**Background**

Councils, orchards and farms have banks and rough paddocks that are too steep to mow safely from a seat or on foot. They need a remote control crawler lawn mower: a low machine on tracks, steered by someone standing clear of the slope. We expect to build 600 a year as a middle-priced product.

**Goals**

- Cut a nominal 500 mm swath, with the cutting height set from the handset over at least 30 to 130 mm.
- Climb a 30 degree slope, and stay put on it when stopped.
- Travel at 2.5 km/h or more.
- Obey the handset from at least 150 m.
- Work for as long as there is fuel, with no stops to charge.
- Stop tracks, lift and engine from one button on the machine.
- Give the handset a place to stand that also takes a hand leaning on it (200 N).

**Constraints**

- At most 1,050 mm wide, to pass farm gates, 1,100 mm long at any cutting height, and 600 mm high without the handset.
- At most 160 kg.
- The engine is fixed by our supply contract. It is a 224 cc, 5.6 kW petrol engine with a 25 mm keyed vertical shaft, three M8 mounting holes on a 203 mm circle and a 24 V starter. It is governed to 2,800 rpm, and all other electrics run at 24 V too.
- It works outdoors in rain, dust, wet clippings and constant vibration. Stones must not fly out freely on any side.
- The maker is a sheet-metal and welding shop with a small lathe section. The volume pays for no press tools or pressure-casting dies, and fitters assemble with hand tools.

**Design reasoning**

## What a 30 degree bank asks

I design for 140 kg. The slope pulls with 140 × 9.81 × sin 30° = 687 N. Rolling resistance at a tenth of the normal load adds 119 N. That is 403 N per track, or 39 N m at a sprocket whose pitch line runs at 96 mm.

- **Holding:** 687 / 2 × 0.096 = 33 N m per side.
- **Skid turn:** with a friction coefficient of 1, the ground pushes each track sideways with half the weight, about 690 N.
- **Lift:** deck, engine and alternator, with all that they carry, come to about 41 kg dry. I take 420 N with fuel and oil.

## Where the deck goes, and what drives the tracks

| Choice | Taken | Alternative | Why it loses |
|---|---|---|---|
| Deck | between the tracks | ahead of them | the deck is about 810 long and the tracks 831, so about 1,640 against 1,100 |
| Engine | on the deck, blade on its shaft | on the frame | the blade drive would have to follow 135 of drop and 72 of forward swing |
| Track drive | electric, fed by an alternator | belts and clutches from the engine | the same moving distance lies between engine and tracks |
| Energy | alternator and battery | battery only | 42 A on the slope empties 24 Ah in 34 minutes at best |
| Sprocket | high, at z 299 | at ground level | the motor reaches 74 inside the wall, into the deck's path |
| Lift | two actuators | one | at full height one gives 87 N m against 76 needed, which leaves little for friction and packed grass |

The width adds up from the blade: 499 swept, 536 over the skirts, 608 over the walls, 938 over the tracks and 952 over the tension brackets. The price is an uncut strip of about 220 on each side, from the blade's tip to the track's outer edge.

## Tracks that pull without rearing up

Each side has a 24 V, 500 W gearmotor rated 48 N m at 83 rpm. That gives 83 / 60 × 2π × 0.096 = 0.83 m/s, or 3 km/h. A 1.3 N m spring-applied brake works through the 36:1 gearing, so it holds 47 N m at the sprocket.

The motors can peak at 90 N m, but facing uphill the front should lift at about 49 N m per side (an estimate, to be tested). The controller therefore ramps over 0.8 s. Acceleration then adds 140 × 1.04 / 2 × 0.096 = 7 N m, for 46 in all.

The ten-tooth sprocket is keyed to a 20 mm shaft. A bearing in its hub runs on a pin in an outboard arch, so the gearbox doesn't carry the track's pull alone. A shim under the arch's foot is chosen with the pin already in its bearing, so that the bolts don't strain the shaft.

The idlers are 158 across and the middle rollers 132. All are 26 wide and run in the 28 gap between the track's guide lugs. Threaded rods push the end axles outward along slots to tension the track.

## A frame that tracks cannot twist

Each side wall is 4 mm plate folded into a rail at the top. A floor closes the rail into a box, which butts on the front cross member and is welded to it. A rib inside each wall carries the track's side load up into the rail. I estimate 143 MPa in the wall at 700 N, to be tested. A turn on a bank loads the lower track more, and turns reverse the stress, so that case and the welds' fatigue life are still to be worked out.

## Lifting an engine with the deck

Four bell cranks with 180 mm arms carry the deck. Two 1,500 N actuators with 50 mm stroke turn the front pair by 50 degrees, and tie rods turn the rear pair.

- **Torque at the top:** 2 × 1,500 × 0.058 = 174 N m against 420 × 0.18 = 76 N m.
- **Torque at the bottom:** the actuators' lever shrinks to 48 mm, which gives 144 N m, while the load falls to 420 × 0.108 = 45 N m.
- **Cross tube, 22 × 2:** if one side snags, the other actuator's 87 N m passes through it as twist and bending. I make it of S355 for that case, which is to be tested.

The rear hangers have slots, so only the tie rods time the cranks. The lead screws lock themselves.

Two 40 × 20 tubes and a 4 mm plate stiffen the deck under the engine. I estimate its lowest mode at 62 Hz against 47 Hz running speed, to be tested.

## Power and stopping

A belt from the 112 pulley to the 63 one turns the 40 A alternator at about 5,000 rpm. On the full slope the motors take 39 / 48 × 26 = 21 A each. The battery covers the few amperes missing and recovers on easier ground.

The stop button opens the supply of every relay coil. The track brakes close, the actuators lose their supply, the ignition is earthed and the fuel solenoid shuts.

The blade has no clutch, so a start switch on the panel would spin it beside whoever turned the key. The handset alone therefore starts the engine. Until its start signal comes, the relay board keeps the ignition earthed and the fuel shut, so the recoil rope can't start it either. After each start the handset's holder confirms within 10 s that the engine runs. Otherwise the board earths the ignition again, so a failed start doesn't leave it live for the rope. The board stops the engine again at the handset's word, or when the radio fails. The panel's key only permits a start, and turned off it stops the engine too. Cold starts with nobody at the throttle are to be tested.

Each track motor, each actuator and the engine have a plug, and the two lamps share one. The engine harness hangs in a free loop between box and deck, because the deck moves. The aerial hangs under the box, clear of its steel.

## Pieces for a welding shop

| Pieces | Material | Process |
|---|---|---|
| Walls, beams, cranks, lugs, deck | S235, 3 to 8 mm | laser, brake, weld |
| Box, lid, covers, hoods, top plate | DC01, 1.5 and 2 mm | laser, brake; weld the box |
| Cross members, deck tubes, bumper | S235 tube and folded angle | saw, bend, brake |
| Lift cross tube | S355 | saw |
| Idlers, rollers | cast iron | sand casting, turning |
| Sprockets | ductile iron | sand casting, turning, broaching |
| Axles, spacers, pivot pins | 11SMnPb30 | turning |
| Blade adapter | C45 | turning, broaching |
| Blade | wear steel, 450 HB | laser, bending, grinding |
| Curtain flaps | natural rubber on stainless sleeves | moulding |

Sheet bends have an inner radius of one thickness, and those in the blade's hard plate have three. Tabs place the hangers in the deck and the inner cheeks in the beams for welding. Castings carry draft. The wheels' treads, the hubs' ends and the bores are machined, while the sprocket's teeth stay as cast. Tracks, gearmotors, actuators, alternator, bearings, clevises and switches are bought.

## Building it and getting back in

1. Weld and coat the frame, then press in the pivot bushes.
2. Bolt in the wheels and tensioners, then the gearmotors, sprockets and their supports.
3. Add bumper, lamps and hoods.
4. Pin the cranks, bring the deck up from below, then fit tie rods and actuators.
5. Fit engine, alternator, belt, guard and blade.
6. Mount the box, its electrics and the top plate. Lever on the tracks last and tension them.

Three bolts free the blade, and once its own four are out, the belt guard drops off over the adapter.

## Verdict on the brief

| Target | Verdict |
|---|---|
| 500 mm nominal swath | met, 499 swept |
| Cut 30 to 130 mm | met, about 20 to 154 |
| Climb 30 degrees | missed until a tail skid keeps the machine from going over; the drive suffices, 39 of 48 N m; grip on wet grass, turning on the slope, lift of the front and the engine's lubrication at that tilt to be tested, and its maker to be asked for the tilt limit |
| Hold on 30 degrees | brakes met, 47 against 33 N m; grip to be tested |
| 2.5 km/h | met, 3 |
| 150 m radio | not shown; the handset is rated 200 m, but the aerial hangs low under a steel box; to be tested on site, and moved higher if it falls short |
| No charging stops | to be tested; long full-slope climbs draw on the battery |
| One stop button | met in the circuit, but until the tail skid is there the brakes can tip the machine as it backs down a steep bank; blade run-down time to be tested; a main relay welded shut would leave the tracks live, so a second one in series is to be worked out |
| 200 N on the handset's place | to be tested |
| 1,050 wide | met, 952 |
| 1,100 long | met, 939 with the deck up and about 960 with it down, which leaves 140 for the tail skid |
| 600 high | met, about 520 |
| 160 kg | met by the design weight, 140; to be weighed with cables, fuel and oil |
| Rain, dust, vibration | to be tested |
| Thrown stones | to be tested; steel skirts close the deck's sides, and rubber flaps hang at its front and rear |
| Middle price | not costed; to be worked out for 600 a year |
| Fixed engine, 24 V | met: three M8 bolts on a 203 circle, a keyed 25 bore, and 24 V rails throughout, from two 12 V batteries in series |
| Welding shop, hand tools | no press tools or pressure-casting dies needed; castings and flaps are ordered out; assembly by hand to be tried |

Trade-offs I accept:

- Below a cut of about 105 the deck's front edge leads the bumper and meets obstacles first. What such a blow does to cranks and actuators is open and must be calculated.
- The blade's centre bolt hangs 9 below it, which leaves about 10 over the ground at the lowest cut.
- The tracks have no suspension.

Two I don't accept:

- The blade turns whenever the engine does, and the handset can't tell how near its holder stands. The manual must therefore have everyone stand clear before a start, and stay clear until the engine is stopped and the blade stands still. That doesn't remove the hazard: a blade clutch with a brake, which isn't in the model yet, has to be worked out before release.
- With the ramps set wrongly, the motors can lift the front on a steep bank, and set rightly they leave only 46 against 49 N m. Before release the machine needs a tail skid within the 1,100 length that keeps it from going over, yet doesn't ground where a bank begins. The model that follows doesn't have it, because a plain fixed skid won't surely do both. The 49 N m are a pull of 1,021 N, so the machine tips at atan((1,021 − 119) / 1,189) = 37 degrees, only 7 past the bank. The brakes can lift the front too: if they close while the machine backs down the bank, their 47 N m and the rolling resistance push uphill with 979 + 119 = 1,098 N, over the 902 N that it bears. Brakes of 1 N m would hold 36 N m against 33 and push with 869 N, which leaves little to spare on either count, so the skid must catch this case as well. A fixed skid that clears the bank's foot touches after 30 degrees of rearing, when the weight already hangs behind the rear idlers; one that touches within 7 grounds at the foot. Still to be worked out is whether the skid folds away at the foot or catches the machine past its balance, and what blow it must take. Clearance and catch are then to be tried on 30 degrees.

design.py (build123d, millimetres) builds the pieces and their assembly, and ends with product, the parts list, where each made piece names the folder of its shop programs. Its other words: bodies: what moves as one, the first standing still; joins: how the copies of a body hold; joints: a tree, each at 0 in the pose drawn; stops: copies that meet at the end of a range; loops: pins that close a linkage; couples: gears, screws, belts and cables; cables: drawn only; order: each copy with the way it comes from, and how far; show: about six seconds of the product at work; yearly: how many are made in a year; spec: the ratings, loads, sizes and flows of such a product; drives: what moves each axis; tolerances: datums, sizes and fits that matter, by piece. Part 1 of 4:

FILE: design.py
"""Remote control crawler lawn mower: 224 cc engine, 500 mm cut, two electric rubber tracks, electric deck lift.
x points forward, y to the machine's left, z up; the origin is on the floor under the middle rollers."""

from functools import cache
from math import acos, asin, atan2, cos, degrees, dist, hypot, pi, radians, sin, tan

from build123d import *


SIDES = (-1, 1)  # right, left

# Sheet and plate; every bend has an inner radius of one thickness
PLATE, LEVER_T, LUG_T, DECK_T, SHEET, LID_T = 4, 6, 8, 3, 2, 1.5
EDGE = 0.4  # chamfer of turned bushes
M4_CLEAR, M5_CLEAR, M6_CLEAR, M8_CLEAR, M10_CLEAR = 4.5, 5.5, 6.6, 9, 11
WELD_NUT_HOLE, WELD_NUT_H, WELD_NUT_PILOT = 10.5, 5.6, 0.9  # DIN 929 M8
CRUSH_D, CRUSH_HOLE = 14, 14.25  # sleeves that keep bolts from crushing a tube
TAB_PLAY = 0.3  # of a tab in its laser-cut slot, which places a plate for welding

# Track 150 x 60 x 32
TRACK_Y, TRACK_W, LINKS = 394, 150, 32
TRACK_T, BELT_T, BELT_EDGE, PATH_H = 32, 17, 7, 6  # over the tread, the belt, its edge; the raised path that the wheels run on
CORD = 6  # pitch line above the inner face
GUIDE_GAP, GUIDE_H = 28, 27
TRACK_PHASE = 12  # from the start of the top run to the first link

# Wheels
IDLER_R, ROLLER_R, WHEEL_W, RIM_T, WEB_T = 79, 66, 26, 7, 5
HUB_D, HUB_W = 61, 56
BEARING_D, BEARING_OD, BEARING_W, INNER_RING_D = 20, 47, 14, 28.6  # 6204
SEAT_D = BEARING_OD - 0.02  # grips the outer ring, which turns under its load
BORE_CLIP_D, BORE_CLIP_T, BORE_CLIP_SLOT = 49.5, 1.75, 1.85  # DIN 472
COLLAR_D, COLLAR_W, AXLE_TAP, AXLE_FIT, SPACER_D = 26, 16, 22, -0.01, 28
BEARING_END = COLLAR_W / 2 + BEARING_W
IDLER_Z, ROLLER_Z = TRACK_T + PATH_H + IDLER_R, TRACK_T + PATH_H + ROLLER_R
REAR_IDLER_X, FRONT_IDLER_X = -292, 305
AXLES = [(REAR_IDLER_X, IDLER_Z), (0, ROLLER_Z), (FRONT_IDLER_X, IDLER_Z)]

# Sprocket and gearmotor
SPROCKET_X, SPROCKET_Z = -182, 299
TEETH, SPROCKET_R, TOOTH_H, SPROCKET_W, SPROCKET_RIM = 10, 84, 18, 22, 10
SPOKES, SPOKE_W, SPOKE_T, SPOKE_ANGLE = 4, 20, 12, 52
SPROCKET_IN, SPROCKET_OUT, SHAFT_END = -36, 46, 10  # hub faces and the floor of its recess, from the teeth
NOSE_D, NOSE_L, RECESS_D = 42, 20, 41
SHAFT_D, KEY_W, KEY_L, KEY_TOP = 20, 6, 32, 12.8  # DIN 6885
MOTOR_D, MOTOR_UP, MOTOR_IN, GEARBOX_W = 102, 32, 78, 50
MOTOR_OUT, CAP_L, BRAKE = 12, 20, (56, 14.5)  # the can's end in the gear case; the cap, and the brake in it
GEARBOX_BOLTS, EAR_T = [(-40, -48), (40, -48), (-62, -10), (62, -10)], 8

# Frame
WALL_Y, WALL_FOOT, WALL_REAR, WALL_FRONT = 304, 143, -346, 400
WALL_IN = WALL_Y - PLATE
RAIL_Z, RAIL_W, RAIL_LIP, RAIL_START = 343, 36, 40, -126
NOSE_Z, NOSE_X = 269, 240  # underside of the wall's front, and where it curves down
FRONT_TUBE = (40, 60, 2)  # deep, high, wall
RAIL_END = WALL_FRONT - FRONT_TUBE[0]  # the boxed rails butt on the front cross member and are welded to it, so that a skid turn can't rack the frame
FRONT_TUBE_X, FRONT_TUBE_Z = WALL_FRONT - FRONT_TUBE[0] / 2, RAIL_Z - FRONT_TUBE[1] / 2
BEAM_Y, BEAM_Z, BEAM_FOOT, BEAM_END = 436, 157, 84, 310
BEAM_NOSES = (-328, 345)
CHEEK_Y = 2 * TRACK_Y - BEAM_Y
FORK_W = 2 * (BEAM_Y - PLATE - TRACK_Y)
STACK_W = FORK_W - 0.8  # a wheel set slides into its coated fork, and the axle bolts draw the cheeks in
AXLE_L, SPACER_L = STACK_W - 0.6, STACK_W / 2 - BEARING_END
CHEEK_TABS, CHEEK_TAB_L = (-250, 0, 250), 50
AXLE_SLOTS, AXLE_SLOT_W = [(-304, -248), (230, 321)], 13
WHEEL_SLOT_W, ROLLER_SLOT, IDLER_SLOT = 36, 144, 184
GUSSETS_X, GUSSET = (-150, 181), (50, 56)
KNEE_W, KNEE_REACH, KNEE_TOP, RIB_FOOT = 27, 100, 302, 14

# Track tensioners
LUG_X, LUG_W, ROD_OUT = (-214, 197), 34, 24
BRACKET_W, BRACKET_TAIL, BRACKET_REACH, BRACKET_LEG = 38, 17, 31, 40
ROD_L = (85, 105)  # rear, front

# Outboard support of the sprocket
SUPPORT_Y, SUPPORT_R, SUPPORT_BASE, ARCH_W, ARCH_Z = 446, 41, 124, 78, 229
FOOT_L, FOOT_IN, FOOT_BOLT_Y, FOOT_BOLTS = 184, 413, 427, (-82, 0, 82)
PAD_T, SHIM_T = 10, 2
FOOT_Z = BEAM_Z + PAD_T + SHIM_T
RIB_W, RIB_H, RIB_X = 28, 105, 55
RIB_LEAN = degrees(atan2(SUPPORT_BASE / 2 - SUPPORT_R, SPROCKET_Z - FOOT_Z))

# Deck lift
PIVOT_X, PIVOT_Z = (0, 295), 323  # rear, front
PIVOT_D, SLEEVE_D, SLEEVE_PLAY, BUSH_OD, BUSH_L = 16, 24, 0.2, 18, 12
LEVER_R, LEVER_LEAN, TUBE_R, LINK_HOLE, PIVOT_HOLE = 60, 13.5, 113, 8.2, 16.25
CROSS_TUBE = (22, 2, 658)  # across, wall, long
ARM_R, ARM_DROP, JOGGLE = 180, 3, 44
CRANK_HUB_D, CRANK_HUB_OUT = 22, 20
LEVER_GAP, PIVOT_SHIM = 3, 1.5  # from the rail to a lever; the bush's flange takes 1 of it, and a shim is chosen to leave 0.5
OUTER_Y, CRANK_Y = WALL_Y + LEVER_GAP, WALL_Y - RAIL_W - LEVER_GAP - LEVER_T  # inboard faces of the levers
TIE_Y = CRANK_Y + LEVER_T / 2
LEVER_PIN = (LEVER_R * sin(radians(LEVER_LEAN)), LEVER_R * cos(radians(LEVER_LEAN)))
TUBE_AT = (TUBE_R * sin(radians(LEVER_LEAN)), TUBE_R * cos(radians(LEVER_LEAN)))
ARM_PIN = (-ARM_R * cos(radians(ARM_DROP)), -ARM_R * sin(radians(ARM_DROP)))
ACTUATOR_X, ACTUATOR_Y, ACTUATOR_Z, LUG_GAP = 81, 288, 373, 13
STROKE = 50  # turns the cranks 50 degrees, and lowers the cut from 154 to 20
PIN_X, PIN_Z = [x + LEVER_PIN[0] for x in PIVOT_X], PIVOT_Z + LEVER_PIN[1]
ACTUATOR_L = hypot(PIN_X[1] - ACTUATOR_X, PIN_Z - ACTUATOR_Z)
ACTUATOR_TILT = degrees(atan2(PIN_Z - ACTUATOR_Z, PIN_X[1] - ACTUATOR_X))
CLEVIS_L, CLEVIS_SLOT, TIE_D, TIE_START, TIE_THREAD = 48, 32, 8, 35, 30  # DIN 71752, 8 x 32
LEVER_BOLT = (8, 60, 11)  # its shoulder across and long, its M6 thread; the shoulder leaves the clevis 1 of play
TIE_L = PIVOT_X[1] - PIVOT_X[0] - 2 * TIE_START
HANGER_X, HANGER_Z = [x + ARM_PIN[0] for x in PIVOT_X], PIVOT_Z + ARM_PIN[1]
ARM_Y = (CRANK_Y - JOGGLE, CRANK_Y)  # inboard faces of the arms, rear and front
BUSH_Y = [y - WELD_NUT_H for y in ARM_Y]  # where the hangers' bushes bear on the arms' nuts
HANGER_BUSH = (13, 10, 8.2)  # across, long, bore
HANGER_Y = [y - HANGER_BUSH[1] / 2 for y in BUSH_Y]
HANGER_TAB, HANGER_SLIDE = 30, 5

# Deck
DECK_X, DECK_L, DECK_Y, DECK_Z, SKIRT_Z = 4, 758, 268, 246, 150
VISOR_L, VISOR_ANGLE = 32, 45
CURTAIN_X, CURTAIN_Z, CURTAIN_D = (DECK_X - 361, DECK_X + 361), 222, 10
CURTAIN_PLAY = 0.4  # under its lock nuts, so that the rod does not draw the skirts in
FLAG_SCREW = (16, 14)  # inward and down from the curtain rod
FLAPS, FLAP_PITCH, FLAP_W, FLAP_T, FLAP_KNUCKLE = 6, 88.2, 86.5, 4, 19
FLAP_SLEEVE = (12.7, 1, FLAP_W + 1)  # across, wall, long
ENGINE_X, ENGINE_Z, ENGINE_PCD, CRANK_HOLE = -7, DECK_Z + PLATE, 203, 70
DECK_TUBE, DECK_TUBE_X = (20, 40, 1.5), (-132, 122)  # wide, high, wall; behind and before the engine
DECK_TUBE_Y = (DECK_Y - 2 * DECK_T, HANGER_Y[1] - LEVER_T / 2 - 0.1)  # they end at the skirts and at the front hangers
CRANK_D, CRANK_KEY, CRANK_KEY_TOP = 25, 8, 15.8  # DIN 6885
CUT_W, BLADE_W, BLADE_Z, BLADE_BOLT_X, BLADE_BOLT_D = 500, 56, 154, 27, 9.525  # 3/8-24
ADAPTER_D, ADAPTER_FLANGE, ADAPTER_HUB, PULLEY_Z, PULLEY_W = 72, 36, 44, 204, 26
ADAPTER_TAP = 16
BELT_Z, PULLEY_D = PULLEY_Z + 8, (112, 63)
ALTERNATOR_X, ALTERNATOR_D, ALTERNATOR_EAR, BELT_TAKE_UP = -211, 108, 82, 16
GUARD_X, GUARD_Y, GUARD_Z, GUARD_FOOT = (-266, 60), 65, 190, (-172, -92)
GUARD_BOLTS = [(x, s * (GUARD_Y + 17)) for s in SIDES for x in (GUARD_FOOT[0] + 12, GUARD_FOOT[1] - 12)]
COVER_X, COVER_Y, COVER_Z, COVER_FOOT = (-272, -150), 113, 389, 30
COVER_BOLTS = [(x, s * (COVER_Y + 19)) for s in SIDES for x in (COVER_X[0] + 18, COVER_X[1] - 18)]
THROTTLE_X, THROTTLE_Z, THROTTLE_BOLTS = -200, 345, (-34, 34)
HARNESS_D, HARNESS_OFF, HARNESS_Z = 10, 8, 345  # the engine harness, along the inside of the cover's right wall
HARNESS_Y = SHEET - COVER_Y + HARNESS_OFF
CLIPS_X, CLIP_EAR, ENGINE_PLUG = (-256, -194), 17, (40, 16, 36)

# Front end
BUMPER, BUMPER_Z = (20, 40, 1.5), 317
BUMPER_STRAIGHT, BUMPER_R, BUMPER_SWEEP, BUMPER_TAIL = 390, 60, 72, 42
BUMPER_BOLTS, TOW_Y = (-256, -212, 212, 256), 20
TOW_ROOT, TOW_EYE, TOW_R, TOW_HOLE = 34, (31, -5), 10, 10
HOOD_X, HOOD_Z, HOOD_Y, HOOD_FOOT_Y, HOOD_BOLT_Y = (350, 410), 420, (171, 297), (122, 271), 100
LAMP_Y, LAMP_Z = BUMPER_BOLTS[2], 382
TIE_REACH = 7  # from a cable tie's mount to the middle of its lead
LEAD_D, LEAD_X, LEAD_Z, LEAD_TIES = 7, WALL_FRONT - FRONT_TUBE[0] - TIE_REACH, 300, (-70, 70)  # the lead from lamp to lamp
FEED_D, FEED_Y, FEED_Z, FEED_TIES = 4, WALL_IN - TIE_REACH, 288, (70, 160, 270)  # the lamps' feed along the left wall
LEAD_PLUG, LAMP_PLUG_X, LIFT_PLUG = (40, 14), 115, (-15, 281)  # long, square; on the left wall and under the rails

# Top plate
TOP_Z, TOP_X, TOP_Y, TOP_FLANGE = 473, (-305, -107), 305, 17
NOTCH_X, NOTCH_Y = -191, 186
TOP_STIFFENER = 25
TOP_BOLTS = [(-136, 288), (-276, 243)]  # on the post, on the box
POST_X, POST_W = -118, 26
SOCKET_Y, SOCKET_Z, SOCKET_SCREWS = -248, 440, (-19, 19)

# Electrical box
BOX_X, BOX_Y, BOX_Z = (-464, -309), WALL_IN - 0.5, 288
FLOOR_Z, BOX_FRONT_IN = BOX_Z + SHEET, BOX_X[1] - SHEET
LID_Z, LID_REAR, LID_CREASE, LID_FOOT, LID_Y, LID_RIM = 470, -468, -395, 281, 304, 14
LID_KNEE = LID_Z - (LID_CREASE - LID_REAR)
LID_FRONT, LID_LIP, LIP_GAP = BOX_X[1] - 0.5, 8, (155, 257)  # the lip leaves room for the hinges and the top plate's brackets
SEAL = (5, 7)  # wide, and high when squeezed from 10
BOX_TOP = LID_Z - LID_T - SEAL[1]
PANEL_X, PANEL_Z = (LID_REAR + LID_CREASE) / 2, (LID_Z + LID_KNEE) / 2
STOP_Y, METER_Y, ROCKER_Y, SELECTOR_Y, KEY_Y, STOP_UP = 0, -70, -128, -185, -240, 14
SWITCH_HOLE, METER, ROCKER = 22.3, (22, 45), (30, 22)  # the meter's body to IEC 61554, 48 x 24
HINGE_X, HINGE_Y, HINGE_Z, HINGE_L, LID_OPEN = BOX_X[1] + 3, 182, LID_Z + 6, 50, 150
HINGE_SCREW, HINGE_SCREWS, CLINCH_D = 25, (-14, 14), 6.4
MAGNET, MAGNET_Y, MAGNET_Z = (20, 2), (-220, 0, 220), 305
FAN_X, FAN_Z, FAN, FAN_T, FAN_PITCH, FAN_HOOD_W = -389, 363, 92, 25, 82.5, 46
GLANDS, GLAND_D, GLAND_BORE, GLAND_L = [(-274, 438), (-274, 396), (274, 438)], 25, 17, 30
CONDUIT, CONDUIT_BENDS = (18.5, 14.3), [(100, 35, 70), (-100, 36, 90)]  # outside, bore; each bend's roll, radius and angle
LEAD_SLEEVE, MOTOR_PLUG_L = (13, 10, 115), 62  # outside, bore, long
SHELF_TOP, BOX_BOLT_Y, BOX_BOLT_X, BOX_BOLT_Z = 334, 277, -328, 314
BATTERY, BATTERY_X, BATTERY_Y = (77, 181, 170), -353.5, (135, -135)  # either side of the stop button's contacts
STRAP_X, STRAP_Z, STRAP_H, STRAP_FINGER = BATTERY_X - BATTERY[0] / 2, 400, 40, (44, 30)
STRAP_HALF, STRAP_BOLT_Y = BATTERY[1] / 2 + 2, 107  # it takes cases up to 184 long
STRAP_BOLTS = [(y + s * STRAP_BOLT_Y, STRAP_Z) for y in BATTERY_Y for s in SIDES]
STRAP_PAD, BATTERY_PAD = (36, 26, 2.7), (BOX_FRONT_IN - STRAP_X - BATTERY[0], 150, 60)  # foam, squeezed from 4 and from 6
BAY_X = -428  # the middle of the bay behind the batteries
BREAKER_Y, BREAKER_L, BREAKER_W, BREAKER_ENTRY, DIN_SCREWS = -150, 80, 18, 25, (-25, 25)
FUSES_Y, MINUS_Y, BLOCK_Y, BLOCK_H, BLOCK_ROW, BLOCK_SCREWS = 60, -60, -246, 28, 11, (-25, 25)  # fuse block, minus bar, terminal block
FUSE_WAYS, MINUS_WAYS, BLOCK_WAYS = (-13, 0, 13), (-16, -8, 0, 8, 16), (-15, -9, -3, 3, 9, 15)
CONTROLLER_X, CONTROLLER_SCREWS = -403, [(x, y) for x in (-46, 46) for y in (-28, 28)]
RELAY_Z, RELAY_SCREWS = 355, (-28, 28)
BOARD, BOARD_Y, BOARD_Z = (60, 180, 1.6), 172, BOX_Z + 10
BOARD_HOLES = [(x, y) for x in (-25, 25) for y in (-85, 0, 85)]
PLUGS = {"supply": (-10, -80), "right lift": (-23, -52), "left lift": (-23, -36), "lamps": (-23, 10), "engine": (-23, 27), "right fan": (-23, 43), "left fan": (-23, 53),
         "receiver": (-23, 66), "panel": (-8, 83), "main relay": (11, 83)}
AERIAL_AT = (-450, -210)
TRANSMITTER_AT, TRANSMITTER_TURN = (-212, 251), -34

UP = (Align.CENTER, Align.CENTER, Align.MIN)
DOWN = (Align.CENTER, Align.CENTER, Align.MAX)
CUT = Mode.SUBTRACT


def polar(r, angle, centre=(0, 0)):
    return centre[0] + r * cos(radians(angle)), centre[1] + r * sin(radians(angle))


def side(y):
    """The plane for a side view at y; it extrudes toward -y."""
    return Plane.XZ.offset(-y)


def outline(*corners):
    """A closed outline through (x, y), or (x, y, radius) for a round corner."""
    with BuildSketch() as sketch:
        Polygon(*[c[:2] for c in corners], align=None)
        for x, y, *radius in corners:
            if radius:
                fillet(sketch.vertices().sort_by_distance((x, y, 0))[0], radius[0])
    return sketch.sketch


def folded(points, t):
    """The section of folded sheet: one face runs through the points, and the metal lies to their left."""
    heads = [atan2(b[1] - a[1], b[0] - a[0]) for a, b in zip(points, points[1:])]
    near, far = [], []
    for (x, y), before, after in zip(points, heads[:1] + heads, heads + heads[-1:]):
        turn = (after - before + pi) % (2 * pi) - pi
        radii = [(), ()] if abs(turn) < 1e-9 else [(2 * t,), (t,)] if turn > 0 else [(t,), (2 * t,)]
        near.append((x, y, *radii[0]))
        far.append((*polar(t / cos(turn / 2), degrees(before + turn / 2) + 90, (x, y)), *radii[1]))
    return outline(*near, *far[::-1])


def flange(start, along, outward, length, t, depth, mitres=(0, 0), angle=90):
    """Adds a flange, bent away from the face whose normal is along x outward. The bend begins at start."""
    along, outward = Vector(along), Vector(outward)
    normal = along.cross(outward)
    axis = Axis(Vector(start) - normal * 2 * t, -along)
    root = Plane(start, x_dir=along, z_dir=-outward)
    revolve(root * outline((0, 0), (length, 0), (length, -t), (0, -t)), axis, angle)
    leg = depth if isinstance(depth, Sketch) else outline((0, 0), (length, 0), (length - mitres[1], depth), (mitres[0], depth))
    extrude((Plane(start, x_dir=along, z_dir=normal) * leg).rotate(axis, angle), -t)


def block(xs, ys, zs, radius=0, about=Axis.Z, mode=Mode.ADD):
    """Adds a box between these bounds, with the edges along one axis rounded."""
    box = Solid.make_box(xs[1] - xs[0], ys[1] - ys[0], zs[1] - zs[0], Plane((xs[0], ys[0], zs[0])))
    add(box.fillet(radius, box.edges().filter_by(about)) if radius else box, mode=mode)


def rod(a, b, d, mode=Mode.ADD):
    """Adds a cylinder from point a to point b."""
    way = Vector(b) - Vector(a)
    add(Solid.make_cylinder(d / 2, way.length, Plane(a, z_dir=way)), mode=mode)


def turned(*profile, mode=Mode.ADD):
    """Adds the (r, z) profile, revolved about z."""
    revolve(Plane.XZ * outline(*profile), Axis.Z, mode=mode)


def wrap(wheels):
    """A belt clockwise round wheels (x, z, r): the normal of the run that leaves each one, in degrees."""
    return [degrees(atan2(b[1] - a[1], b[0] - a[0]) + acos((a[2] - b[2]) / dist(a[:2], b[:2]))) for a, b in zip(wheels, wheels[1:] + wheels[:1])]


TRACK_WHEELS = [(x, z, r + PATH_H) for x, z, r in [(SPROCKET_X, SPROCKET_Z, SPROCKET_R), (*AXLES[2], IDLER_R), (*AXLES[0], IDLER_R)]]


def track_runs():
    """For each run: its start on the inner face, normal and length, then the next wheel and its angle of wrap."""
    normals = wrap(TRACK_WHEELS)
    for k, (a, b) in enumerate(zip(TRACK_WHEELS, TRACK_WHEELS[1:] + TRACK_WHEELS[:1])):
        start = polar(a[2], normals[k], a)
        yield start, normals[k], dist(start, polar(b[2], normals[k], b)), b, (normals[k] - normals[(k + 1) % 3]) % 360


LINK_PITCH = sum(run + radians(turn) * (wheel[2] + CORD) for _, _, run, wheel, turn in track_runs()) / LINKS
TOOTH_ANGLE = wrap(TRACK_WHEELS)[0] + degrees((LINK_PITCH / 2 - TRACK_PHASE) / (SPROCKET_R + PATH_H + CORD))


def track_station(s):
    """The place s along the pitch line: on the inner face, x the way it runs, z outward."""
    s %= LINK_PITCH * LINKS
    for start, normal, run, wheel, turn in track_runs():
        arc = radians(turn) * (wheel[2] + CORD)
        if s <= run + arc + 1e-6:
            angle = normal - max(s - run, 0) / arc * turn
            x, z = polar(s, normal - 90, start) if s <= run else polar(wheel[2], angle, wheel)
            return Location((x, 0, z), (0, 90 - angle, 0))
        s -= run + arc


# ---------------------------------------------------------------- frame


@cache
def wall_plate():
    """The left wall and its rail in one plate; y = 0 is its outer face."""
    flat_top = RAIL_Z - 2 * PLATE
    rear_rail = (BOX_X[1] + 5, -262)
    with BuildPart() as wall:
        with BuildSketch(side(0)):
            add(outline((WALL_REAR, WALL_FOOT, 10), (NOSE_X - 15, WALL_FOOT, 10), (NOSE_X + 8, NOSE_Z, 48), (WALL_FRONT, NOSE_Z, 10), (WALL_FRONT, RAIL_Z, 2),
                        (RAIL_END + PLATE, RAIL_Z), (RAIL_END + PLATE, flat_top - PLATE), (RAIL_END, flat_top - PLATE), (RAIL_END, flat_top), (rear_rail[0], flat_top),
                        (rear_rail[0], flat_top - PLATE), (WALL_REAR + 14, flat_top - PLATE, 8), (WALL_REAR, flat_top - 27, 8)))
            with Locations((SPROCKET_X, SPROCKET_Z + MOTOR_UP)):
                Circle(MOTOR_D / 2 + 0.25, mode=CUT)  # the cradle places the gearmotor by its can, and the bolts clock it
                Rectangle(MOTOR_D + 0.5, MOTOR_D, align=(Align.CENTER, Align.MIN), mode=CUT)
            with Locations([(SPROCKET_X + x, SPROCKET_Z + z) for x, z in GEARBOX_BOLTS]):
                Circle(M8_CLEAR / 2, mode=CUT)
            with Locations((FRONT_TUBE_X, 305), (FRONT_TUBE_X, 281), (38, 180)):  # spare holes for attachments
                Circle(M10_CLEAR / 2, mode=CUT)
        extrude(amount=PLATE)
        rail = [(0, flat_top - PLATE), (0, RAIL_Z), (-RAIL_W, RAIL_Z), (-RAIL_W, RAIL_Z - RAIL_LIP)]
        extrude(Plane.YZ.offset(RAIL_START) * folded(rail, PLATE), RAIL_END - RAIL_START)
        extrude(Plane.YZ.offset(rear_rail[0]) * folded(rail[:3], PLATE), rear_rail[1] - rear_rail[0])
    return wall.part


def make_side_wall_left():
    with BuildPart() as wall:
        add(wall_plate())
        for x in PIVOT_X:
            rod((x, 0, PIVOT_Z), (x, -RAIL_W, PIVOT_Z), SLEEVE_D, CUT)
    return wall.part


def make_side_wall_right():
    with BuildPart() as wall:
        mirror(make_side_wall_left(), Plane.XZ)
    return wall.part


def make_rail_floor():
    """Closes the rail into a box, so that the track beam can't twist the wall"""
    with BuildPart() as floor:
        Box(RAIL_END - RAIL_START, RAIL_W - 2 * PLATE - 0.2, PLATE, align=UP)
    return floor.part


def make_rear_knee():
    """Braces the wall against the rear cross member, outside the deck's path; y = 0 lies on the wall"""
    with BuildPart() as knee:
        extrude(Plane.YZ * outline((0, WALL_FOOT), (0, KNEE_TOP), (-KNEE_REACH, KNEE_TOP), (-KNEE_REACH, BOX_Z), (-KNEE_W, DECK_Z + 10, 20), (-KNEE_W, WALL_FOOT, 10)), LEVER_T / 2, both=True)
    return knee.part


def make_wall_rib():
    """Carries the track's side load from the front gusset up into the rail; the lamps' feed passes its notch; y = 0 lies on the wall"""
    top, notch = RAIL_Z - RAIL_LIP, LEAD_PLUG[1] / 2
    with BuildPart() as rib:
        extrude(Plane.YZ * outline((0, WALL_FOOT), (0, FEED_Z - notch), (-2 * notch, FEED_Z - notch, 5), (-2 * notch, FEED_Z + notch, 5), (0, FEED_Z + notch), (0, top), (-KNEE_W, top),
                                   (-KNEE_W, DECK_Z + 10, 20), (-RIB_FOOT, WALL_FOOT, 6)), LEVER_T / 2, both=True)
    return rib.part


def crush_sleeve(depth, wall):
    """Adds a sleeve that is welded flush into one wall of a tube, at z = 0, and bears on the other"""
    Cylinder(CRUSH_D / 2, depth - wall, align=UP)
    Cylinder(M8_CLEAR / 2, depth - wall, align=UP, mode=CUT)


def make_bumper_sleeve():
    with BuildPart() as sleeve:
        crush_sleeve(BUMPER[0], BUMPER[2])
    return sleeve.part


def make_cross_member_sleeve():
    with BuildPart() as sleeve:
        crush_sleeve(FRONT_TUBE[0], FRONT_TUBE[2])
    return sleeve.part


def make_hood_sleeve():
    with BuildPart() as sleeve:
        crush_sleeve(FRONT_TUBE[1], FRONT_TUBE[2])
    return sleeve.part


def cheek_outline(top):
    """Both faces of the beam: round noses, the slots of the end axles, the hole of the middle one."""
    nose_top = BEAM_Z - 2 * PLATE
    with BuildSketch() as cheek:
        add(outline((BEAM_NOSES[0], BEAM_FOOT, 32), (BEAM_NOSES[1], BEAM_FOOT, 32), (BEAM_NOSES[1], nose_top, 32), (BEAM_NOSES[0], nose_top, 32)))
        add(outline((-BEAM_END, IDLER_Z), (BEAM_END, IDLER_Z), (BEAM_END, top), (-BEAM_END, top)))
        for a, b in AXLE_SLOTS:
            with Locations(((a + b) / 2, IDLER_Z)):
                SlotOverall(b - a, AXLE_SLOT_W, mode=CUT)
        with Locations(AXLES[1]):
            Circle(M10_CLEAR / 2, mode=CUT)
    return cheek.sketch


def make_beam_left():
    """Top and outer face of the track beam; y = 0 is the middle of the track."""
    inner, outer = WALL_Y - TRACK_Y, BEAM_Y - TRACK_Y
    with BuildPart() as beam:
        with BuildSketch(Plane.XY.offset(BEAM_Z)):
            add(outline((-BEAM_END, inner), (NOSE_X - 15, inner), (BEAM_END, -outer - 4, 8), (BEAM_END, outer - 2 * PLATE), (-BEAM_END, outer - 2 * PLATE)))
            SlotOverall(ROLLER_SLOT, WHEEL_SLOT_W, mode=CUT)
            with Locations([(s * (IDLER_SLOT + 100), 0) for s in SIDES]):
                SlotOverall(200, WHEEL_SLOT_W, mode=CUT)
            with Locations([(x, CHEEK_Y + PLATE / 2 - TRACK_Y) for x in CHEEK_TABS]):
                Rectangle(CHEEK_TAB_L + TAB_PLAY, PLATE + TAB_PLAY, mode=CUT)
        extrude(amount=-PLATE)
        extrude(Plane.YZ.offset(-BEAM_END) * folded([(outer, BEAM_Z - 3 * PLATE), (outer, BEAM_Z), (outer - 3 * PLATE, BEAM_Z)], PLATE), 2 * BEAM_END)
        extrude(side(outer) * cheek_outline(BEAM_Z - 2 * PLATE), PLATE)
    return beam.part


def make_beam_right():
    with BuildPart() as beam:
        mirror(make_beam_left(), Plane.XZ)
    return beam.part


def make_inner_cheek():
    with BuildPart() as cheek:
        extrude(side(0) * cheek_outline(BEAM_Z - PLATE), PLATE / 2, both=True)
        with Locations([(x, 0, BEAM_Z) for x in CHEEK_TABS]):
            Box(CHEEK_TAB_L, PLATE, PLATE, align=DOWN)
    return cheek.part


def make_front_cross_member():
    deep, high, wall = FRONT_TUBE
    with BuildPart() as tube:
        with BuildSketch(side(0)):
            RectangleRounded(deep, high, 2 * wall)
            RectangleRounded(deep - 2 * wall, high - 2 * wall, wall, mode=CUT)
        extrude(amount=WALL_IN, both=True)
        for y in BUMPER_BOLTS:
            rod((-deep, y, BUMPER_Z - FRONT_TUBE_Z), (deep, y, BUMPER_Z - FRONT_TUBE_Z), M8_CLEAR, CUT)
            rod((-deep, y, BUMPER_Z - FRONT_TUBE_Z), (0, y, BUMPER_Z - FRONT_TUBE_Z), CRUSH_HOLE, CUT)
        with Locations([(0, s * HOOD_BOLT_Y) for s in SIDES]):
            Hole(M8_CLEAR / 2)
            Cylinder(CRUSH_HOLE / 2, high, align=DOWN, mode=CUT)
    return tube.part


def make_rear_cross_member():
    """The angle that the electrical box sits in"""
    corner = (BOX_X[1] + PLATE, BOX_Z - PLATE)
    with BuildPart() as angle:
        extrude(side(0) * folded([(WALL_REAR, corner[1]), corner, (corner[0], SHELF_TOP)], PLATE), WALL_IN, both=True)
        for s in SIDES:
            rod((BOX_BOLT_X, s * BOX_BOLT_Y, corner[1]), (BOX_BOLT_X, s * BOX_BOLT_Y, BOX_Z), M8_CLEAR, CUT)
            rod((BOX_X[1], s * BOX_BOLT_Y, BOX_BOLT_Z), (corner[0], s * BOX_BOLT_Y, BOX_BOLT_Z), M8_CLEAR, CUT)
    return angle.part


def make_gusset():
    wide, high = GUSSET
    with BuildPart() as gusset:
        with BuildSketch(Plane.YZ):
            with BuildLine():
                Polyline((8, high), (0, high), (0, 0), (wide, 0), (wide, 8))
                SagittaArc((wide, 8), (8, high), 4)
            make_face()
        extrude(amount=LEVER_T / 2, both=True)
    return gusset.part


def lug(wide, reach, t, bore, base=None, slide=0):
    """Adds a round-ended lug that stands on z = 0, with its hole along y; slide draws the hole out to a slot."""
    half = (base or wide) / 2
    with BuildSketch() as sketch:
        Polygon((-half, 0), (half, 0), (wide / 2, reach), (-wide / 2, reach), align=None)
        with Locations((0, reach)):
            Circle(wide / 2)
            if slide:
                SlotCenterToCenter(slide, bore, mode=CUT)
            else:
                Circle(bore / 2, mode=CUT)
    extrude(side(0) * sketch.sketch, t / 2, both=True)


def make_tension_lug():
    with BuildPart() as part:
        lug(LUG_W - 6, ROD_OUT, LUG_T, M10_CLEAR, LUG_W)
    return part.part


def make_actuator_lug():
    with BuildPart() as part:
        lug(23, ACTUATOR_Z - RAIL_Z, PLATE, 10.3)
    return part.part


def make_pivot_sleeve():
    with BuildPart() as sleeve:
        Cylinder((SLEEVE_D - SLEEVE_PLAY) / 2, RAIL_W)
        Hole(BUSH_OD / 2)  # H7 for two composite bushes
        chamfer(sleeve.edges().filter_by(GeomType.CIRCLE), EDGE)
    return sleeve.part


def foot_plate(wide, t, bore):
    with BuildSketch() as sketch:
        with Locations((0, FOOT_IN + wide / 2 - FOOT_BOLT_Y)):
            RectangleRounded(FOOT_L, wide, 2)
        with Locations([(x, 0) for x in FOOT_BOLTS]):
            Circle(bore / 2, mode=CUT)
    extrude(sketch.sketch, t)


def make_support_pad():
    with BuildPart() as pad:
        foot_plate(2 * (FOOT_BOLT_Y - FOOT_IN), PAD_T, 8)  # tapped M8
    return pad.part


def make_support_shim():
    """Slides in under the foot; one of 1 to 3 is chosen, with the pin in its bearing, so that the bolts don't strain the shaft"""
    wide = 2 * (FOOT_BOLT_Y - FOOT_IN)
    with BuildPart() as shim:
        with BuildSketch():
            RectangleRounded(FOOT_L, wide, 2)
            with Locations([(x, -wide / 2) for x in FOOT_BOLTS]):
                SlotCenterToCenter(wide, M8_CLEAR, rotation=90, mode=CUT)
        extrude(amount=SHIM_T)
    return shim.part


def make_post():
    """Carries an ear of the top plate; the origin is the foot of its front face."""
    high, (bolt_x, _) = TOP_Z - SHEET - RAIL_Z, TOP_BOLTS[0]
    with BuildPart() as post:
        extrude(side(0) * folded([(0, 0), (0, high), (bolt_x - POST_X - 13, high)], PLATE), POST_W / 2, both=True)
        with Locations((bolt_x - POST_X, 0, high)):
            Hole(WELD_NUT_HOLE / 2, PLATE)
    return post.part


# ---------------------------------------------------------------- running gear


def wheel_casting(radius, stock=0):
    """Rim, web and hub, with draft from the web; stock is what the lathe takes off."""
    rim, hub, half, end = radius - RIM_T, HUB_D / 2, WHEEL_W / 2, HUB_W / 2 + stock
    profile = [(hub - 0.5, end), (hub + 0.5, WEB_T / 2, 4), (rim - 0.5, WEB_T / 2, 4), (rim, half, 1.5)]
    tread = [(radius + stock - 0.5, half), (radius + stock, 0)] if stock else [(radius - 2, half), (radius, half - 2)]
    upper = [(0, end), *profile, *tread]
    lower = [(r, -z, *corner) for r, z, *corner in upper[::-1] if z]
    turned(*upper, *lower)


def make_wheel(radius):
    with BuildPart() as wheel:
        wheel_casting(radius)
        clip = COLLAR_W / 2 - BORE_CLIP_SLOT
        half = [(SEAT_D / 2, clip), (BORE_CLIP_D / 2, clip), (BORE_CLIP_D / 2, COLLAR_W / 2), (SEAT_D / 2, COLLAR_W / 2), (SEAT_D / 2, HUB_W / 2 - 0.5), (SEAT_D / 2 + 0.5, HUB_W / 2), (0, HUB_W / 2)]
        turned(*half, *[(r, -z) for r, z in half[::-1]], mode=CUT)  # one bore; each bearing is pressed in from its own side, up to a circlip
    return wheel.part


def make_idler():
    return make_wheel(IDLER_R)


def make_roller():
    return make_wheel(ROLLER_R)


def make_axle():
    """Its collar parts the inner rings; the spacers stand 0.3 past its ends"""
    end, seat = AXLE_L / 2, (BEARING_D + AXLE_FIT) / 2
    with BuildPart() as axle:
        half = [(0, end), (seat - 0.8, end), (seat, end - 0.8), (seat, COLLAR_W / 2), (COLLAR_D / 2, COLLAR_W / 2)]
        turned(*half, *[(r, -z) for r, z in half[::-1]])
        for s in SIDES:
            rod((0, 0, s * end), (0, 0, s * (end - AXLE_TAP)), 10, CUT)  # tapped M10
            turned((0, s * end), (4.25, s * end), (4.25, s * (end - AXLE_TAP - 5)), (0, s * (end - AXLE_TAP - 6.5)), mode=CUT)
    return axle.part


def make_axle_spacer():
    with BuildPart() as spacer:
        Cylinder(SPACER_D / 2, SPACER_L, align=UP)
        Hole(BEARING_D / 2 + 0.1)
        chamfer(spacer.edges().filter_by(GeomType.CIRCLE), EDGE)
    return spacer.part


def make_tension_bracket():
    """Lies on the beam at z = 0 round the axle bolt; its rod leaves along x."""
    with BuildPart() as bracket:
        extrude(side(0) * folded([(-BRACKET_TAIL, 0), (BRACKET_REACH, 0), (BRACKET_REACH, BRACKET_LEG)], PLATE), BRACKET_W / 2, both=True)
        fillet(bracket.edges().filter_by(Axis.Z).group_by(Axis.X)[0], 6)
        fillet(bracket.edges().filter_by(Axis.X).group_by(Axis.Z)[-1], 12)
        Hole(M10_CLEAR / 2)
    return bracket.part


def sprocket_casting(stock=0):
    """Spoked wheel with rounded teeth, drafted both ways from the middle plane; the first tooth points along x."""
    rim, hub, nose, half = SPROCKET_R - SPROCKET_RIM, HUB_D / 2 - 1, NOSE_D / 2, SPROCKET_W / 2
    turned((0, SPROCKET_OUT + stock), (hub - 0.5, SPROCKET_OUT + stock), (hub + 1, SPOKE_T / 2, 3), (rim - 0.5, SPOKE_T / 2, 3), (rim, half), (SPROCKET_R - 0.4, half, 2),
           (SPROCKET_R, 0), (SPROCKET_R - 0.4, -half, 2), (rim, -half), (rim - 0.5, -SPOKE_T / 2, 3), (nose + 3, -SPOKE_T / 2, 3), (nose + 2, SPROCKET_IN - stock), (0, SPROCKET_IN - stock))

    def window(grow):
        with BuildSketch() as sketch:
            Circle(rim - 4 + grow)
            Circle(hub + 5 - grow, mode=CUT)
            with Locations((SPOKE_W / 2 - grow, SPOKE_W / 2 - grow)):
                Rectangle(rim, rim, align=Align.MIN, mode=Mode.INTERSECT)
            fillet(sketch.vertices(), 9 + grow)
        return sketch.sketch

    def tooth(slim):
        root, tip = SPROCKET_R - 5, SPROCKET_R + TOOTH_H - slim
        return outline((root, slim - 16), (tip, slim - 8, 4), (tip, 8 - slim, 4), (root, 16 - slim))

    opening = Solid.make_loft([(Pos(0, 0, s * half) * window(0.6 * abs(s))).wire() for s in (-1, 0, 1)], ruled=True)
    add([Rot(0, 0, SPOKE_ANGLE - TOOTH_ANGLE + k * 360 / SPOKES) * opening for k in range(SPOKES)], mode=CUT)
    flank = Solid.make_loft([(Pos(0, 0, s * 7) * tooth(0.5 * abs(s))).wire() for s in (-1, 0, 1)], ruled=True)
    add([Rot(0, 0, k * 360 / TEETH) * flank for k in range(TEETH)])


def make_sprocket():
    seat = SPROCKET_OUT - BEARING_W
    with BuildPart() as sprocket:
        sprocket_casting()
        turned((0, SPROCKET_IN), (SHAFT_D / 2 + 0.5, SPROCKET_IN), (SHAFT_D / 2, SPROCKET_IN + 0.5), (SHAFT_D / 2, SHAFT_END), (RECESS_D / 2, SHAFT_END), (RECESS_D / 2, seat),
               (SEAT_D / 2, seat), (SEAT_D / 2, SPROCKET_OUT - 0.5), (SEAT_D / 2 + 0.5, SPROCKET_OUT), (0, SPROCKET_OUT), mode=CUT)
        turned((NOSE_D / 2 - 0.5, SPROCKET_IN), (NOSE_D / 2, SPROCKET_IN + 0.5), (NOSE_D / 2, SPROCKET_IN + NOSE_L), (NOSE_D, SPROCKET_IN + NOSE_L), (NOSE_D, SPROCKET_IN), mode=CUT)
        block((0, KEY_TOP), (-KEY_W / 2, KEY_W / 2), (SPROCKET_IN, SHAFT_END), mode=CUT)
    return sprocket.part


def make_support_plate():
    """The arch outside the sprocket; the origin is on the sprocket's axis, in its inner face."""
    foot = FOOT_Z - SPROCKET_Z
    shoulder = polar(SUPPORT_R, RIB_LEAN)
    with BuildPart() as plate:
        with BuildSketch(side(0)):
            Polygon((-SUPPORT_BASE / 2, foot), (SUPPORT_BASE / 2, foot), shoulder, (-shoulder[0], shoulder[1]), align=None)
            Circle(SUPPORT_R)
            with Locations((0, ARCH_Z - SPROCKET_Z - ARCH_W)):
                SlotOverall(2 * ARCH_W, ARCH_W, rotation=90, mode=CUT)
            Circle(BEARING_D / 2 + 0.1, mode=CUT)
        extrude(amount=-LEVER_T)
    return plate.part


def make_support_foot():
    with BuildPart() as foot:
        foot_plate(SUPPORT_Y - FOOT_IN, LEVER_T, M8_CLEAR + 1)
    return foot.part


def make_support_rib():
    with BuildPart() as rib:
        extrude(Plane.YZ * outline((0, 0), (0, RIB_H), (-5, RIB_H), (-RIB_W, 5), (-RIB_W, 0)), PLATE / 2, both=True)
    return rib.part


def support_pin_profile():
    collar, r = TRACK_Y + SPROCKET_OUT - SUPPORT_Y, BEARING_D / 2
    return [(0, LEVER_T + 0.5), (r - 0.8, LEVER_T + 0.5), (r, LEVER_T - 0.3), (r, 0), (COLLAR_D / 2, 0), (COLLAR_D / 2, collar + 1), (r - 0.015, collar + 1),
            (r - 0.015, collar - BEARING_W), (r - 1.015, collar - BEARING_W - 1), (0, collar - BEARING_W - 1)]


def make_support_pin():
    """Welded into the arch, whose inner face is z = 0; the sprocket's bearing slides on it."""
    with BuildPart() as pin:
        turned(*support_pin_profile())
    return pin.part


# ---------------------------------------------------------------- deck lift


def lever_holes(tube):
    """Adds to a sketch the holes for the linkage pin, and for the pivot and the cross tube in front or the hub at the rear."""
    Circle(PIVOT_HOLE / 2 if tube else CRANK_HUB_D / 2, mode=CUT)
    with Locations(LEVER_PIN):
        Circle(LINK_HOLE / 2, mode=CUT)
    if tube:
        with Locations(TUBE_AT):
            Circle(CROSS_TUBE[0] / 2 + 0.1, mode=CUT)


def make_outer_lever():
    """The origin is on its pivot."""
    with BuildPart() as lever:
        with BuildSketch(side(0)):
            add(outline((-40, -14, 8), (-27, -24, 6), (12, -18, 10), (42, 105), (10, 117), (-1, 86, 3), (6, 74, 3), (1, 52, 3), (-18, 43, 3)))
            with Locations(TUBE_AT):
                Circle(17.5)
            lever_holes(True)
        extrude(amount=LEVER_T / 2, both=True)
    return lever.part


def crank_outline(tube):
    """A bell crank: the upright lever, and the arm that reaches back to the deck."""
    eye, top, r = ARM_PIN, TUBE_AT if tube else LEVER_PIN, 17.5 if tube else 15
    with BuildSketch() as crank:
        add(outline((eye[0], eye[1] + 14), (eye[0], eye[1] - 14), (14, -19, 14), polar(r, -LEVER_LEAN, top), polar(-r, -LEVER_LEAN, top), (-12, 16, 22)))
        with Locations(eye):
            Circle(14)
            Circle(WELD_NUT_HOLE / 2, mode=CUT)
        with Locations(top):
            Circle(r)
        lever_holes(tube)
    return crank.sketch


def make_front_crank():
    with BuildPart() as crank:
        extrude(side(0) * crank_outline(True), LEVER_T / 2, both=True)
    return crank.part


def make_rear_crank_left():
    """Its arm is joggled inboard to pass the track motor"""
    bends, half = (-52, -112), LEVER_T / 2
    with BuildPart() as crank:
        extrude(Plane.XY.offset(-30) * folded([(-200, -half - JOGGLE), (bends[1], -half - JOGGLE), (bends[0], -half), (40, -half)], LEVER_T), 110)
        extrude(side(0) * crank_outline(False), 60, both=True, mode=Mode.INTERSECT)
    return crank.part


def make_rear_crank_right():
    with BuildPart() as crank:
        mirror(make_rear_crank_left(), Plane.XZ)
    return crank.part


def make_crank_hub():
    """Welded through a rear crank, flush with its outboard face at z = 0; it keeps the joggled arm from tilting"""
    with BuildPart() as hub:
        Cylinder((CRANK_HUB_D - SLEEVE_PLAY) / 2, LEVER_T + CRANK_HUB_OUT, align=UP)
        Hole(PIVOT_D / 2)
        chamfer(hub.edges().filter_by(GeomType.CIRCLE), EDGE)
    return hub.part


def make_cross_tube():
    d, wall, length = CROSS_TUBE
    with BuildPart() as tube:
        Cylinder(d / 2, length)
        Hole(d / 2 - wall)
    return tube.part


PIVOT_WASHER_Y = (CRANK_Y - CRANK_HUB_OUT - 3, CRANK_Y - 3)  # rear, front
PIVOT_CLIP_Y = [y - 0.3 for y in PIVOT_WASHER_Y]
PIVOT_HEAD_Y = (WALL_Y + 1, OUTER_Y + LEVER_T)  # rear, front


def pivot_pin_profile(k):
    grip, r = PIVOT_HEAD_Y[k] - PIVOT_CLIP_Y[k], PIVOT_D / 2 - 0.025
    return [(0, 4), (10.2, 4), (11, 3.2), (11, 0), (r, 0), (r, -grip), (7.6, -grip), (7.6, -grip - 1.1), (r, -grip - 1.1), (r, -grip - 4), (r - 1, -grip - 5), (0, -grip - 5)]


def make_rear_pivot_pin():
    with BuildPart() as pin:
        turned(*pivot_pin_profile(0))
    return pin.part


def make_front_pivot_pin():
    with BuildPart() as pin:
        turned(*pivot_pin_profile(1))
    return pin.part


def make_tie_rod():
    with BuildPart() as tie:
        Cylinder(TIE_D / 2, TIE_L)  # M8 at both ends
        chamfer(tie.edges().filter_by(GeomType.CIRCLE), 0.5)
    return tie.part


# ---------------------------------------------------------------- deck

ENGINE_BOLTS = [polar(ENGINE_PCD / 2, a) for a in (0, 120, 240)]

def make_deck():
    """Top, two skirts and two visors from one blank; the origin is in the middle of its top face."""
    half, flat, deep = DECK_L / 2, DECK_Y - 2 * DECK_T, DECK_Z - SKIRT_Z - 2 * DECK_T
    with BuildPart() as deck:
        with BuildSketch():
            Rectangle(DECK_L, 2 * flat)
            with Locations((ENGINE_X - DECK_X, 0)):
                Circle(CRANK_HOLE / 2, mode=CUT)
                with Locations(ENGINE_BOLTS):
                    Circle(M8_CLEAR / 2, mode=CUT)
            with Locations((ALTERNATOR_X - DECK_X, 0)):  # the slots tension the belt
                SlotCenterToCenter(BELT_TAKE_UP, PULLEY_D[1] + 9, mode=CUT)
                with Locations([(0, s * ALTERNATOR_EAR) for s in SIDES]):
                    SlotCenterToCenter(BELT_TAKE_UP, M8_CLEAR, mode=CUT)
            with Locations([(x - DECK_X, y) for x, y in COVER_BOLTS + GUARD_BOLTS]):
                Circle(M6_CLEAR / 2, mode=CUT)
            with Locations([(x - DECK_X, s * y) for x, y in zip(HANGER_X, HANGER_Y) for s in SIDES]):
                Rectangle(HANGER_TAB + TAB_PLAY, LEVER_T + TAB_PLAY, mode=CUT)
        extrude(amount=-DECK_T)
        with BuildSketch(mode=Mode.PRIVATE) as skirt:
            add(outline((0, 0), (DECK_L, 0), (DECK_L, deep, 14), (0, deep, 14)))
            drop, reach = DECK_Z - CURTAIN_Z - 2 * DECK_T, CURTAIN_X[1] - DECK_X
            with Locations([(half + s * reach, drop) for s in SIDES]):
                Circle(CURTAIN_D / 2 + 0.25, mode=CUT)
            with Locations([(half + s * (reach - FLAG_SCREW[0]), drop + FLAG_SCREW[1]) for s in SIDES]):
                Circle(M6_CLEAR / 2, mode=CUT)
        for s in SIDES:
            flange((-s * half, s * flat, 0), (s, 0, 0), (0, s, 0), DECK_L, DECK_T, skirt.sketch)
            visor = outline((0, 0), (2 * flat, 0), (2 * flat, VISOR_L, 10), (0, VISOR_L, 10))
            flange((s * half, s * flat, 0), (0, -s, 0), (s, 0, 0), 2 * flat, DECK_T, visor, angle=VISOR_ANGLE)
    return deck.part


def make_engine_plate():
    """Bridges the deck's two tubes under the engine"""
    rear, front = [x - ENGINE_X - s * (DECK_TUBE[0] / 2 + 0.1) for x, s in zip(DECK_TUBE_X, SIDES)]
    half = ENGINE_PCD / 2 + 20
    with BuildPart() as plate:
        with BuildSketch():
            add(outline((rear, -half, 10), (front, -half, 10), (front, half, 10), (rear, half, 10)))
            Circle(CRANK_HOLE / 2 + 25, mode=CUT)
            with Locations(ENGINE_BOLTS):
                Circle(M8_CLEAR / 2, mode=CUT)
            with Locations([(x - ENGINE_X, y) for x, y in GUARD_BOLTS if x > DECK_TUBE_X[0]]):
                Circle(M6_CLEAR / 2, mode=CUT)
        extrude(amount=PLATE)
    return plate.part


def deck_tube(half):
    """Adds a tube across the deck. The two raise the engine's lowest mode on it to 62 Hz, a third over its 47 Hz at full speed"""
    wide, high, wall = DECK_TUBE
    with BuildSketch() as section:
        RectangleRounded(wide, high, 2 * wall)
        RectangleRounded(wide - 2 * wall, high - 2 * wall, wall, mode=CUT)
    extrude(side(0) * section.sketch, half, both=True)


def make_rear_deck_tube():
    with BuildPart() as tube:
        deck_tube(DECK_TUBE_Y[0])
    return tube.part


def make_front_deck_tube():
    with BuildPart() as tube:
        deck_tube(DECK_TUBE_Y[1])
    return tube.part


def hanger_plate(slide):
    """Adds a hanger with its tab, which stands in the deck"""
    lug(28 + slide, HANGER_Z - DECK_Z, LEVER_T, HANGER_BUSH[0] + 0.4, 60, slide)
    Box(HANGER_TAB, LEVER_T, DECK_T, align=DOWN)


def make_deck_hanger():
    with BuildPart() as hanger:
        hanger_plate(0)
    return hanger.part


def make_slotted_hanger():
    """At the rear: its slot leaves the tie rods alone to time the cranks"""
    with BuildPart() as hanger:
        hanger_plate(HANGER_SLIDE)
    return hanger.part


def make_hanger_bush():
    """Clamped to the nut on a crank's arm by its bolt; the hanger swings on it"""
    with BuildPart() as bush:
        Cylinder(HANGER_BUSH[0] / 2, HANGER_BUSH[1], align=UP)
        Hole(HANGER_BUSH[2] / 2)
        chamfer(bush.edges().filter_by(GeomType.CIRCLE), EDGE)
    return bush.part


CURTAIN_L, CURTAIN_THREAD = 2 * DECK_Y + 32, 22


def make_curtain_rod():
    with BuildPart() as bar:
        Cylinder(CURTAIN_D / 2, CURTAIN_L)  # M10 at both ends
        chamfer(bar.edges().filter_by(GeomType.CIRCLE), 0.5)
    return bar.part


def make_rod_flag():
    reach = hypot(*FLAG_SCREW)
    with BuildPart() as flag:
        with BuildSketch():
            SlotCenterPoint((reach / 2, 0), (0, 0), 24)
            Circle(CURTAIN_D / 2 + 0.25, mode=CUT)
            with Locations((reach, 0)):
                Circle(M6_CLEAR / 2, mode=CUT)
        extrude(amount=SHEET)
    return flag.part


def make_flap_sleeve():
    """Swings on the curtain rod, along y, and keeps the flaps apart"""
    d, wall, length = FLAP_SLEEVE
    with BuildPart() as sleeve:
        with BuildSketch(side(0)):
            Circle(d / 2)
            Circle(d / 2 - wall, mode=CUT)
        extrude(amount=length / 2, both=True)
    return sleeve.part


def make_curtain_flap():
    """Its knuckle is vulcanised round the sleeve; ribs stiffen its edges."""
    drop = CURTAIN_Z - SKIRT_Z - 1
    with BuildPart() as flap:
        with BuildSketch(side(0)):
            Circle(FLAP_KNUCKLE / 2)
            Rectangle(FLAP_T, drop, align=(Align.CENTER, Align.MAX))
        extrude(amount=FLAP_W / 2, both=True)
        with Locations([(0, s * (FLAP_W / 2 - 4), 0) for s in SIDES]):
            Box(FLAP_T + 3, 8, drop, align=DOWN)
        with Locations((0, 0, -drop)):
            Box(FLAP_T + 3, FLAP_W, 6, align=UP)
        rod((0, -FLAP_W, 0), (0, FLAP_W, 0), FLAP_SLEEVE[0], CUT)
    return flap.part


EDGE_L, EDGE_ANGLE = 110, 30
BLADE_TIP = round((CUT_W**2 - BLADE_W**2) ** 0.5 / 2)


def blade_blank():
    """Turns clockwise from above. The wings that lift the grass stand behind the trailing edges, so that the bar keeps its whole width"""
    edge, root, tip, wing, ramp = BLADE_W / 2, BLADE_W / 2 + 5, BLADE_TIP - 5, 83, 25
    half = [(BLADE_TIP, -edge), (BLADE_TIP, edge), (tip, root), (tip - wing, root), (tip - wing - ramp, edge, 40)]
    with BuildSketch() as sketch:
        add(outline(*half, *[(-x, -y, *r) for x, y, *r in half]))
        Circle(5, mode=CUT)
        with Locations([(s * BLADE_BOLT_X, 0) for s in SIDES]):
            Circle(M8_CLEAR / 2, mode=CUT)
    extrude(sketch.sketch, PLATE)
    for s in SIDES:
        bend = Axis((0, s * root, 4 * PLATE), (s, 0, 0))
        revolve(side(s * root) * outline((s * tip, 0), (s * (tip - wing), 0), (s * (tip - wing), PLATE), (s * tip, PLATE)), bend, 30)
        tail = outline((s * tip, s * root), (s * (tip - wing), s * root), (s * (tip - wing), s * (root + 18)), (s * tip, s * (root + 18)))
        extrude(tail.rotate(bend, 30), PLATE)


def make_blade():
    run = (PLATE + 1) / tan(radians(EDGE_ANGLE))
    with BuildPart() as blade:
        blade_blank()
        for s in SIDES:
            bevel = outline((-s * BLADE_W / 2, 0), (-s * (BLADE_W / 2 - run), PLATE + 1), (-s * BLADE_W / 2, PLATE + 1))
            extrude(Plane.YZ.offset(s * (BLADE_TIP - EDGE_L)) * bevel, s * EDGE_L, mode=CUT)
    return blade.part


ADAPTER_L = PULLEY_Z - BLADE_Z - PLATE


def make_blade_adapter():
    """Keyed to the crankshaft; two M8 bolts drive the blade, and its flange fills the hole in the belt guard"""
    r, flange_r, hub_r = CRANK_D / 2, ADAPTER_D / 2, ADAPTER_HUB / 2
    with BuildPart() as adapter:
        turned((r + 0.5, 0), (flange_r - 0.5, 0), (flange_r, 0.5), (flange_r, ADAPTER_FLANGE), (hub_r, ADAPTER_FLANGE, 0.8), (hub_r, ADAPTER_L - 0.5), (hub_r - 0.5, ADAPTER_L),
               (r + 0.5, ADAPTER_L), (r, ADAPTER_L - 0.5), (r, 0.5))
        block((0, CRANK_KEY_TOP), (-CRANK_KEY / 2, CRANK_KEY / 2), (0, ADAPTER_L), mode=CUT)
        for s in SIDES:
            rod((0, s * BLADE_BOLT_X, 0), (0, s * BLADE_BOLT_X, ADAPTER_TAP), 8, CUT)  # tapped M8
            with Locations((0, s * BLADE_BOLT_X, ADAPTER_TAP)):
                Cylinder(3.4, 4, align=UP, mode=CUT)
            with Locations((0, s * BLADE_BOLT_X, ADAPTER_TAP + 4)):
                Cone(3.4, 0, 2, align=UP, mode=CUT)
    return adapter.part


def make_belt_guard():
    """A tray that closes against the deck and keeps grass and fingers from belt and pulleys; it drops off over the blade adapter"""
    (rear, front), top, bend = GUARD_X, DECK_Z - DECK_T, 2 * SHEET
    flat, deep, long = GUARD_Y - bend, top - 0.5 - GUARD_Z - bend, front - rear - 2 * bend
    root = deep - 2 * bend

    def wall(length, over, *notch):
        """Above its bend it reaches past both ends, to close the corners."""
        return outline((0, 0), (length, 0), (length + over, bend), (length + over, deep), *notch, (-over, deep), (-over, bend))

    with BuildPart() as guard:
        with BuildSketch(Plane.XY.offset(GUARD_Z)):
            add(outline((rear + bend, -flat), (front - bend, -flat), (front - bend, flat), (rear + bend, flat)))
            with Locations((ENGINE_X, 0)):
                Circle(ADAPTER_D / 2 + 2, mode=CUT)
            with Locations((rear + 16, 0)):
                Circle(4, mode=CUT)  # drain
        extrude(amount=SHEET)
        for s, x in zip(SIDES, GUARD_X):
            flange((x - s * bend, s * (SHEET - flat), GUARD_Z), (0, s, 0), (s, 0, 0), 2 * (flat - SHEET), SHEET, wall(2 * (flat - SHEET), bend - 0.5))
            b, a = sorted((s * (x - end) - bend + s * e * SHEET for end, e in zip(GUARD_FOOT, (1, -1))), reverse=True)
            flange((x - s * bend, s * flat, GUARD_Z), (-s, 0, 0), (0, s, 0), long, SHEET, wall(long, bend, (b, deep), (b, root), (a, root), (a, deep)))
        foot = folded([(GUARD_Y, top - 12), (GUARD_Y, top - SHEET), (GUARD_Y + 29, top - SHEET)], SHEET)
        left = extrude(Plane.YZ.offset(GUARD_FOOT[0]) * foot, GUARD_FOOT[1] - GUARD_FOOT[0], mode=Mode.PRIVATE)
        add([left, left.mirror(Plane.XZ)])
        with Locations([(x, y, top) for x, y in GUARD_BOLTS]):
            Hole(M6_CLEAR / 2, SHEET)
    return guard.part


def make_alternator_cover():
    foot = COVER_Y + COVER_FOOT
    with BuildPart() as cover:
        section = [(foot, DECK_Z + SHEET), (COVER_Y, DECK_Z + SHEET), (COVER_Y, COVER_Z)]
        extrude(Plane.YZ.offset(COVER_X[0]) * folded(section + [(-y, z) for y, z in section[::-1]], SHEET), COVER_X[1] - COVER_X[0])
        with Locations([(x, y, DECK_Z + SHEET) for x, y in COVER_BOLTS]):
            Hole(M6_CLEAR / 2, SHEET)
        with BuildSketch(side(0)):
            with Locations((sum(COVER_X) / 2, 288)):
                with GridLocations(16, 0, 6, 1):
                    SlotOverall(44, 7, rotation=90)  # cooling slots
        extrude(amount=COVER_Y, both=True, mode=CUT)
        for x in THROTTLE_BOLTS:
            rod((THROTTLE_X + x, 0, THROTTLE_Z), (THROTTLE_X + x, COVER_Y, THROTTLE_Z), M6_CLEAR, CUT)
        for x in CLIPS_X:
            rod((x, 0, HARNESS_Z - CLIP_EAR), (x, -COVER_Y, HARNESS_Z - CLIP_EAR), M6_CLEAR, CUT)
    return cover.part


# ---------------------------------------------------------------- front end and top plate


def make_bumper():
    """The origin is in the middle of the tube."""
    deep, high, wall = BUMPER
    with BuildPart() as bumper:
        with BuildSketch(side(0), mode=Mode.PRIVATE) as section:
            RectangleRounded(deep, high, 2 * wall)
            RectangleRounded(deep - 2 * wall, high - 2 * wall, wall, mode=CUT)
        extrude(section.sketch, BUMPER_STRAIGHT, both=True)
        for s in SIDES:
            end, centre = Pos(0, s * BUMPER_STRAIGHT) * section.sketch, Axis((-BUMPER_R, s * BUMPER_STRAIGHT, 0), (0, 0, s))
            revolve(end, centre, BUMPER_SWEEP)
            extrude(end.rotate(centre, BUMPER_SWEEP), -s * BUMPER_TAIL)
        for y in BUMPER_BOLTS:
            rod((-deep, y, 0), (deep, y, 0), M8_CLEAR, CUT)
            rod((-deep, y, 0), (0, y, 0), CRUSH_HOLE, CUT)
    return bumper.part
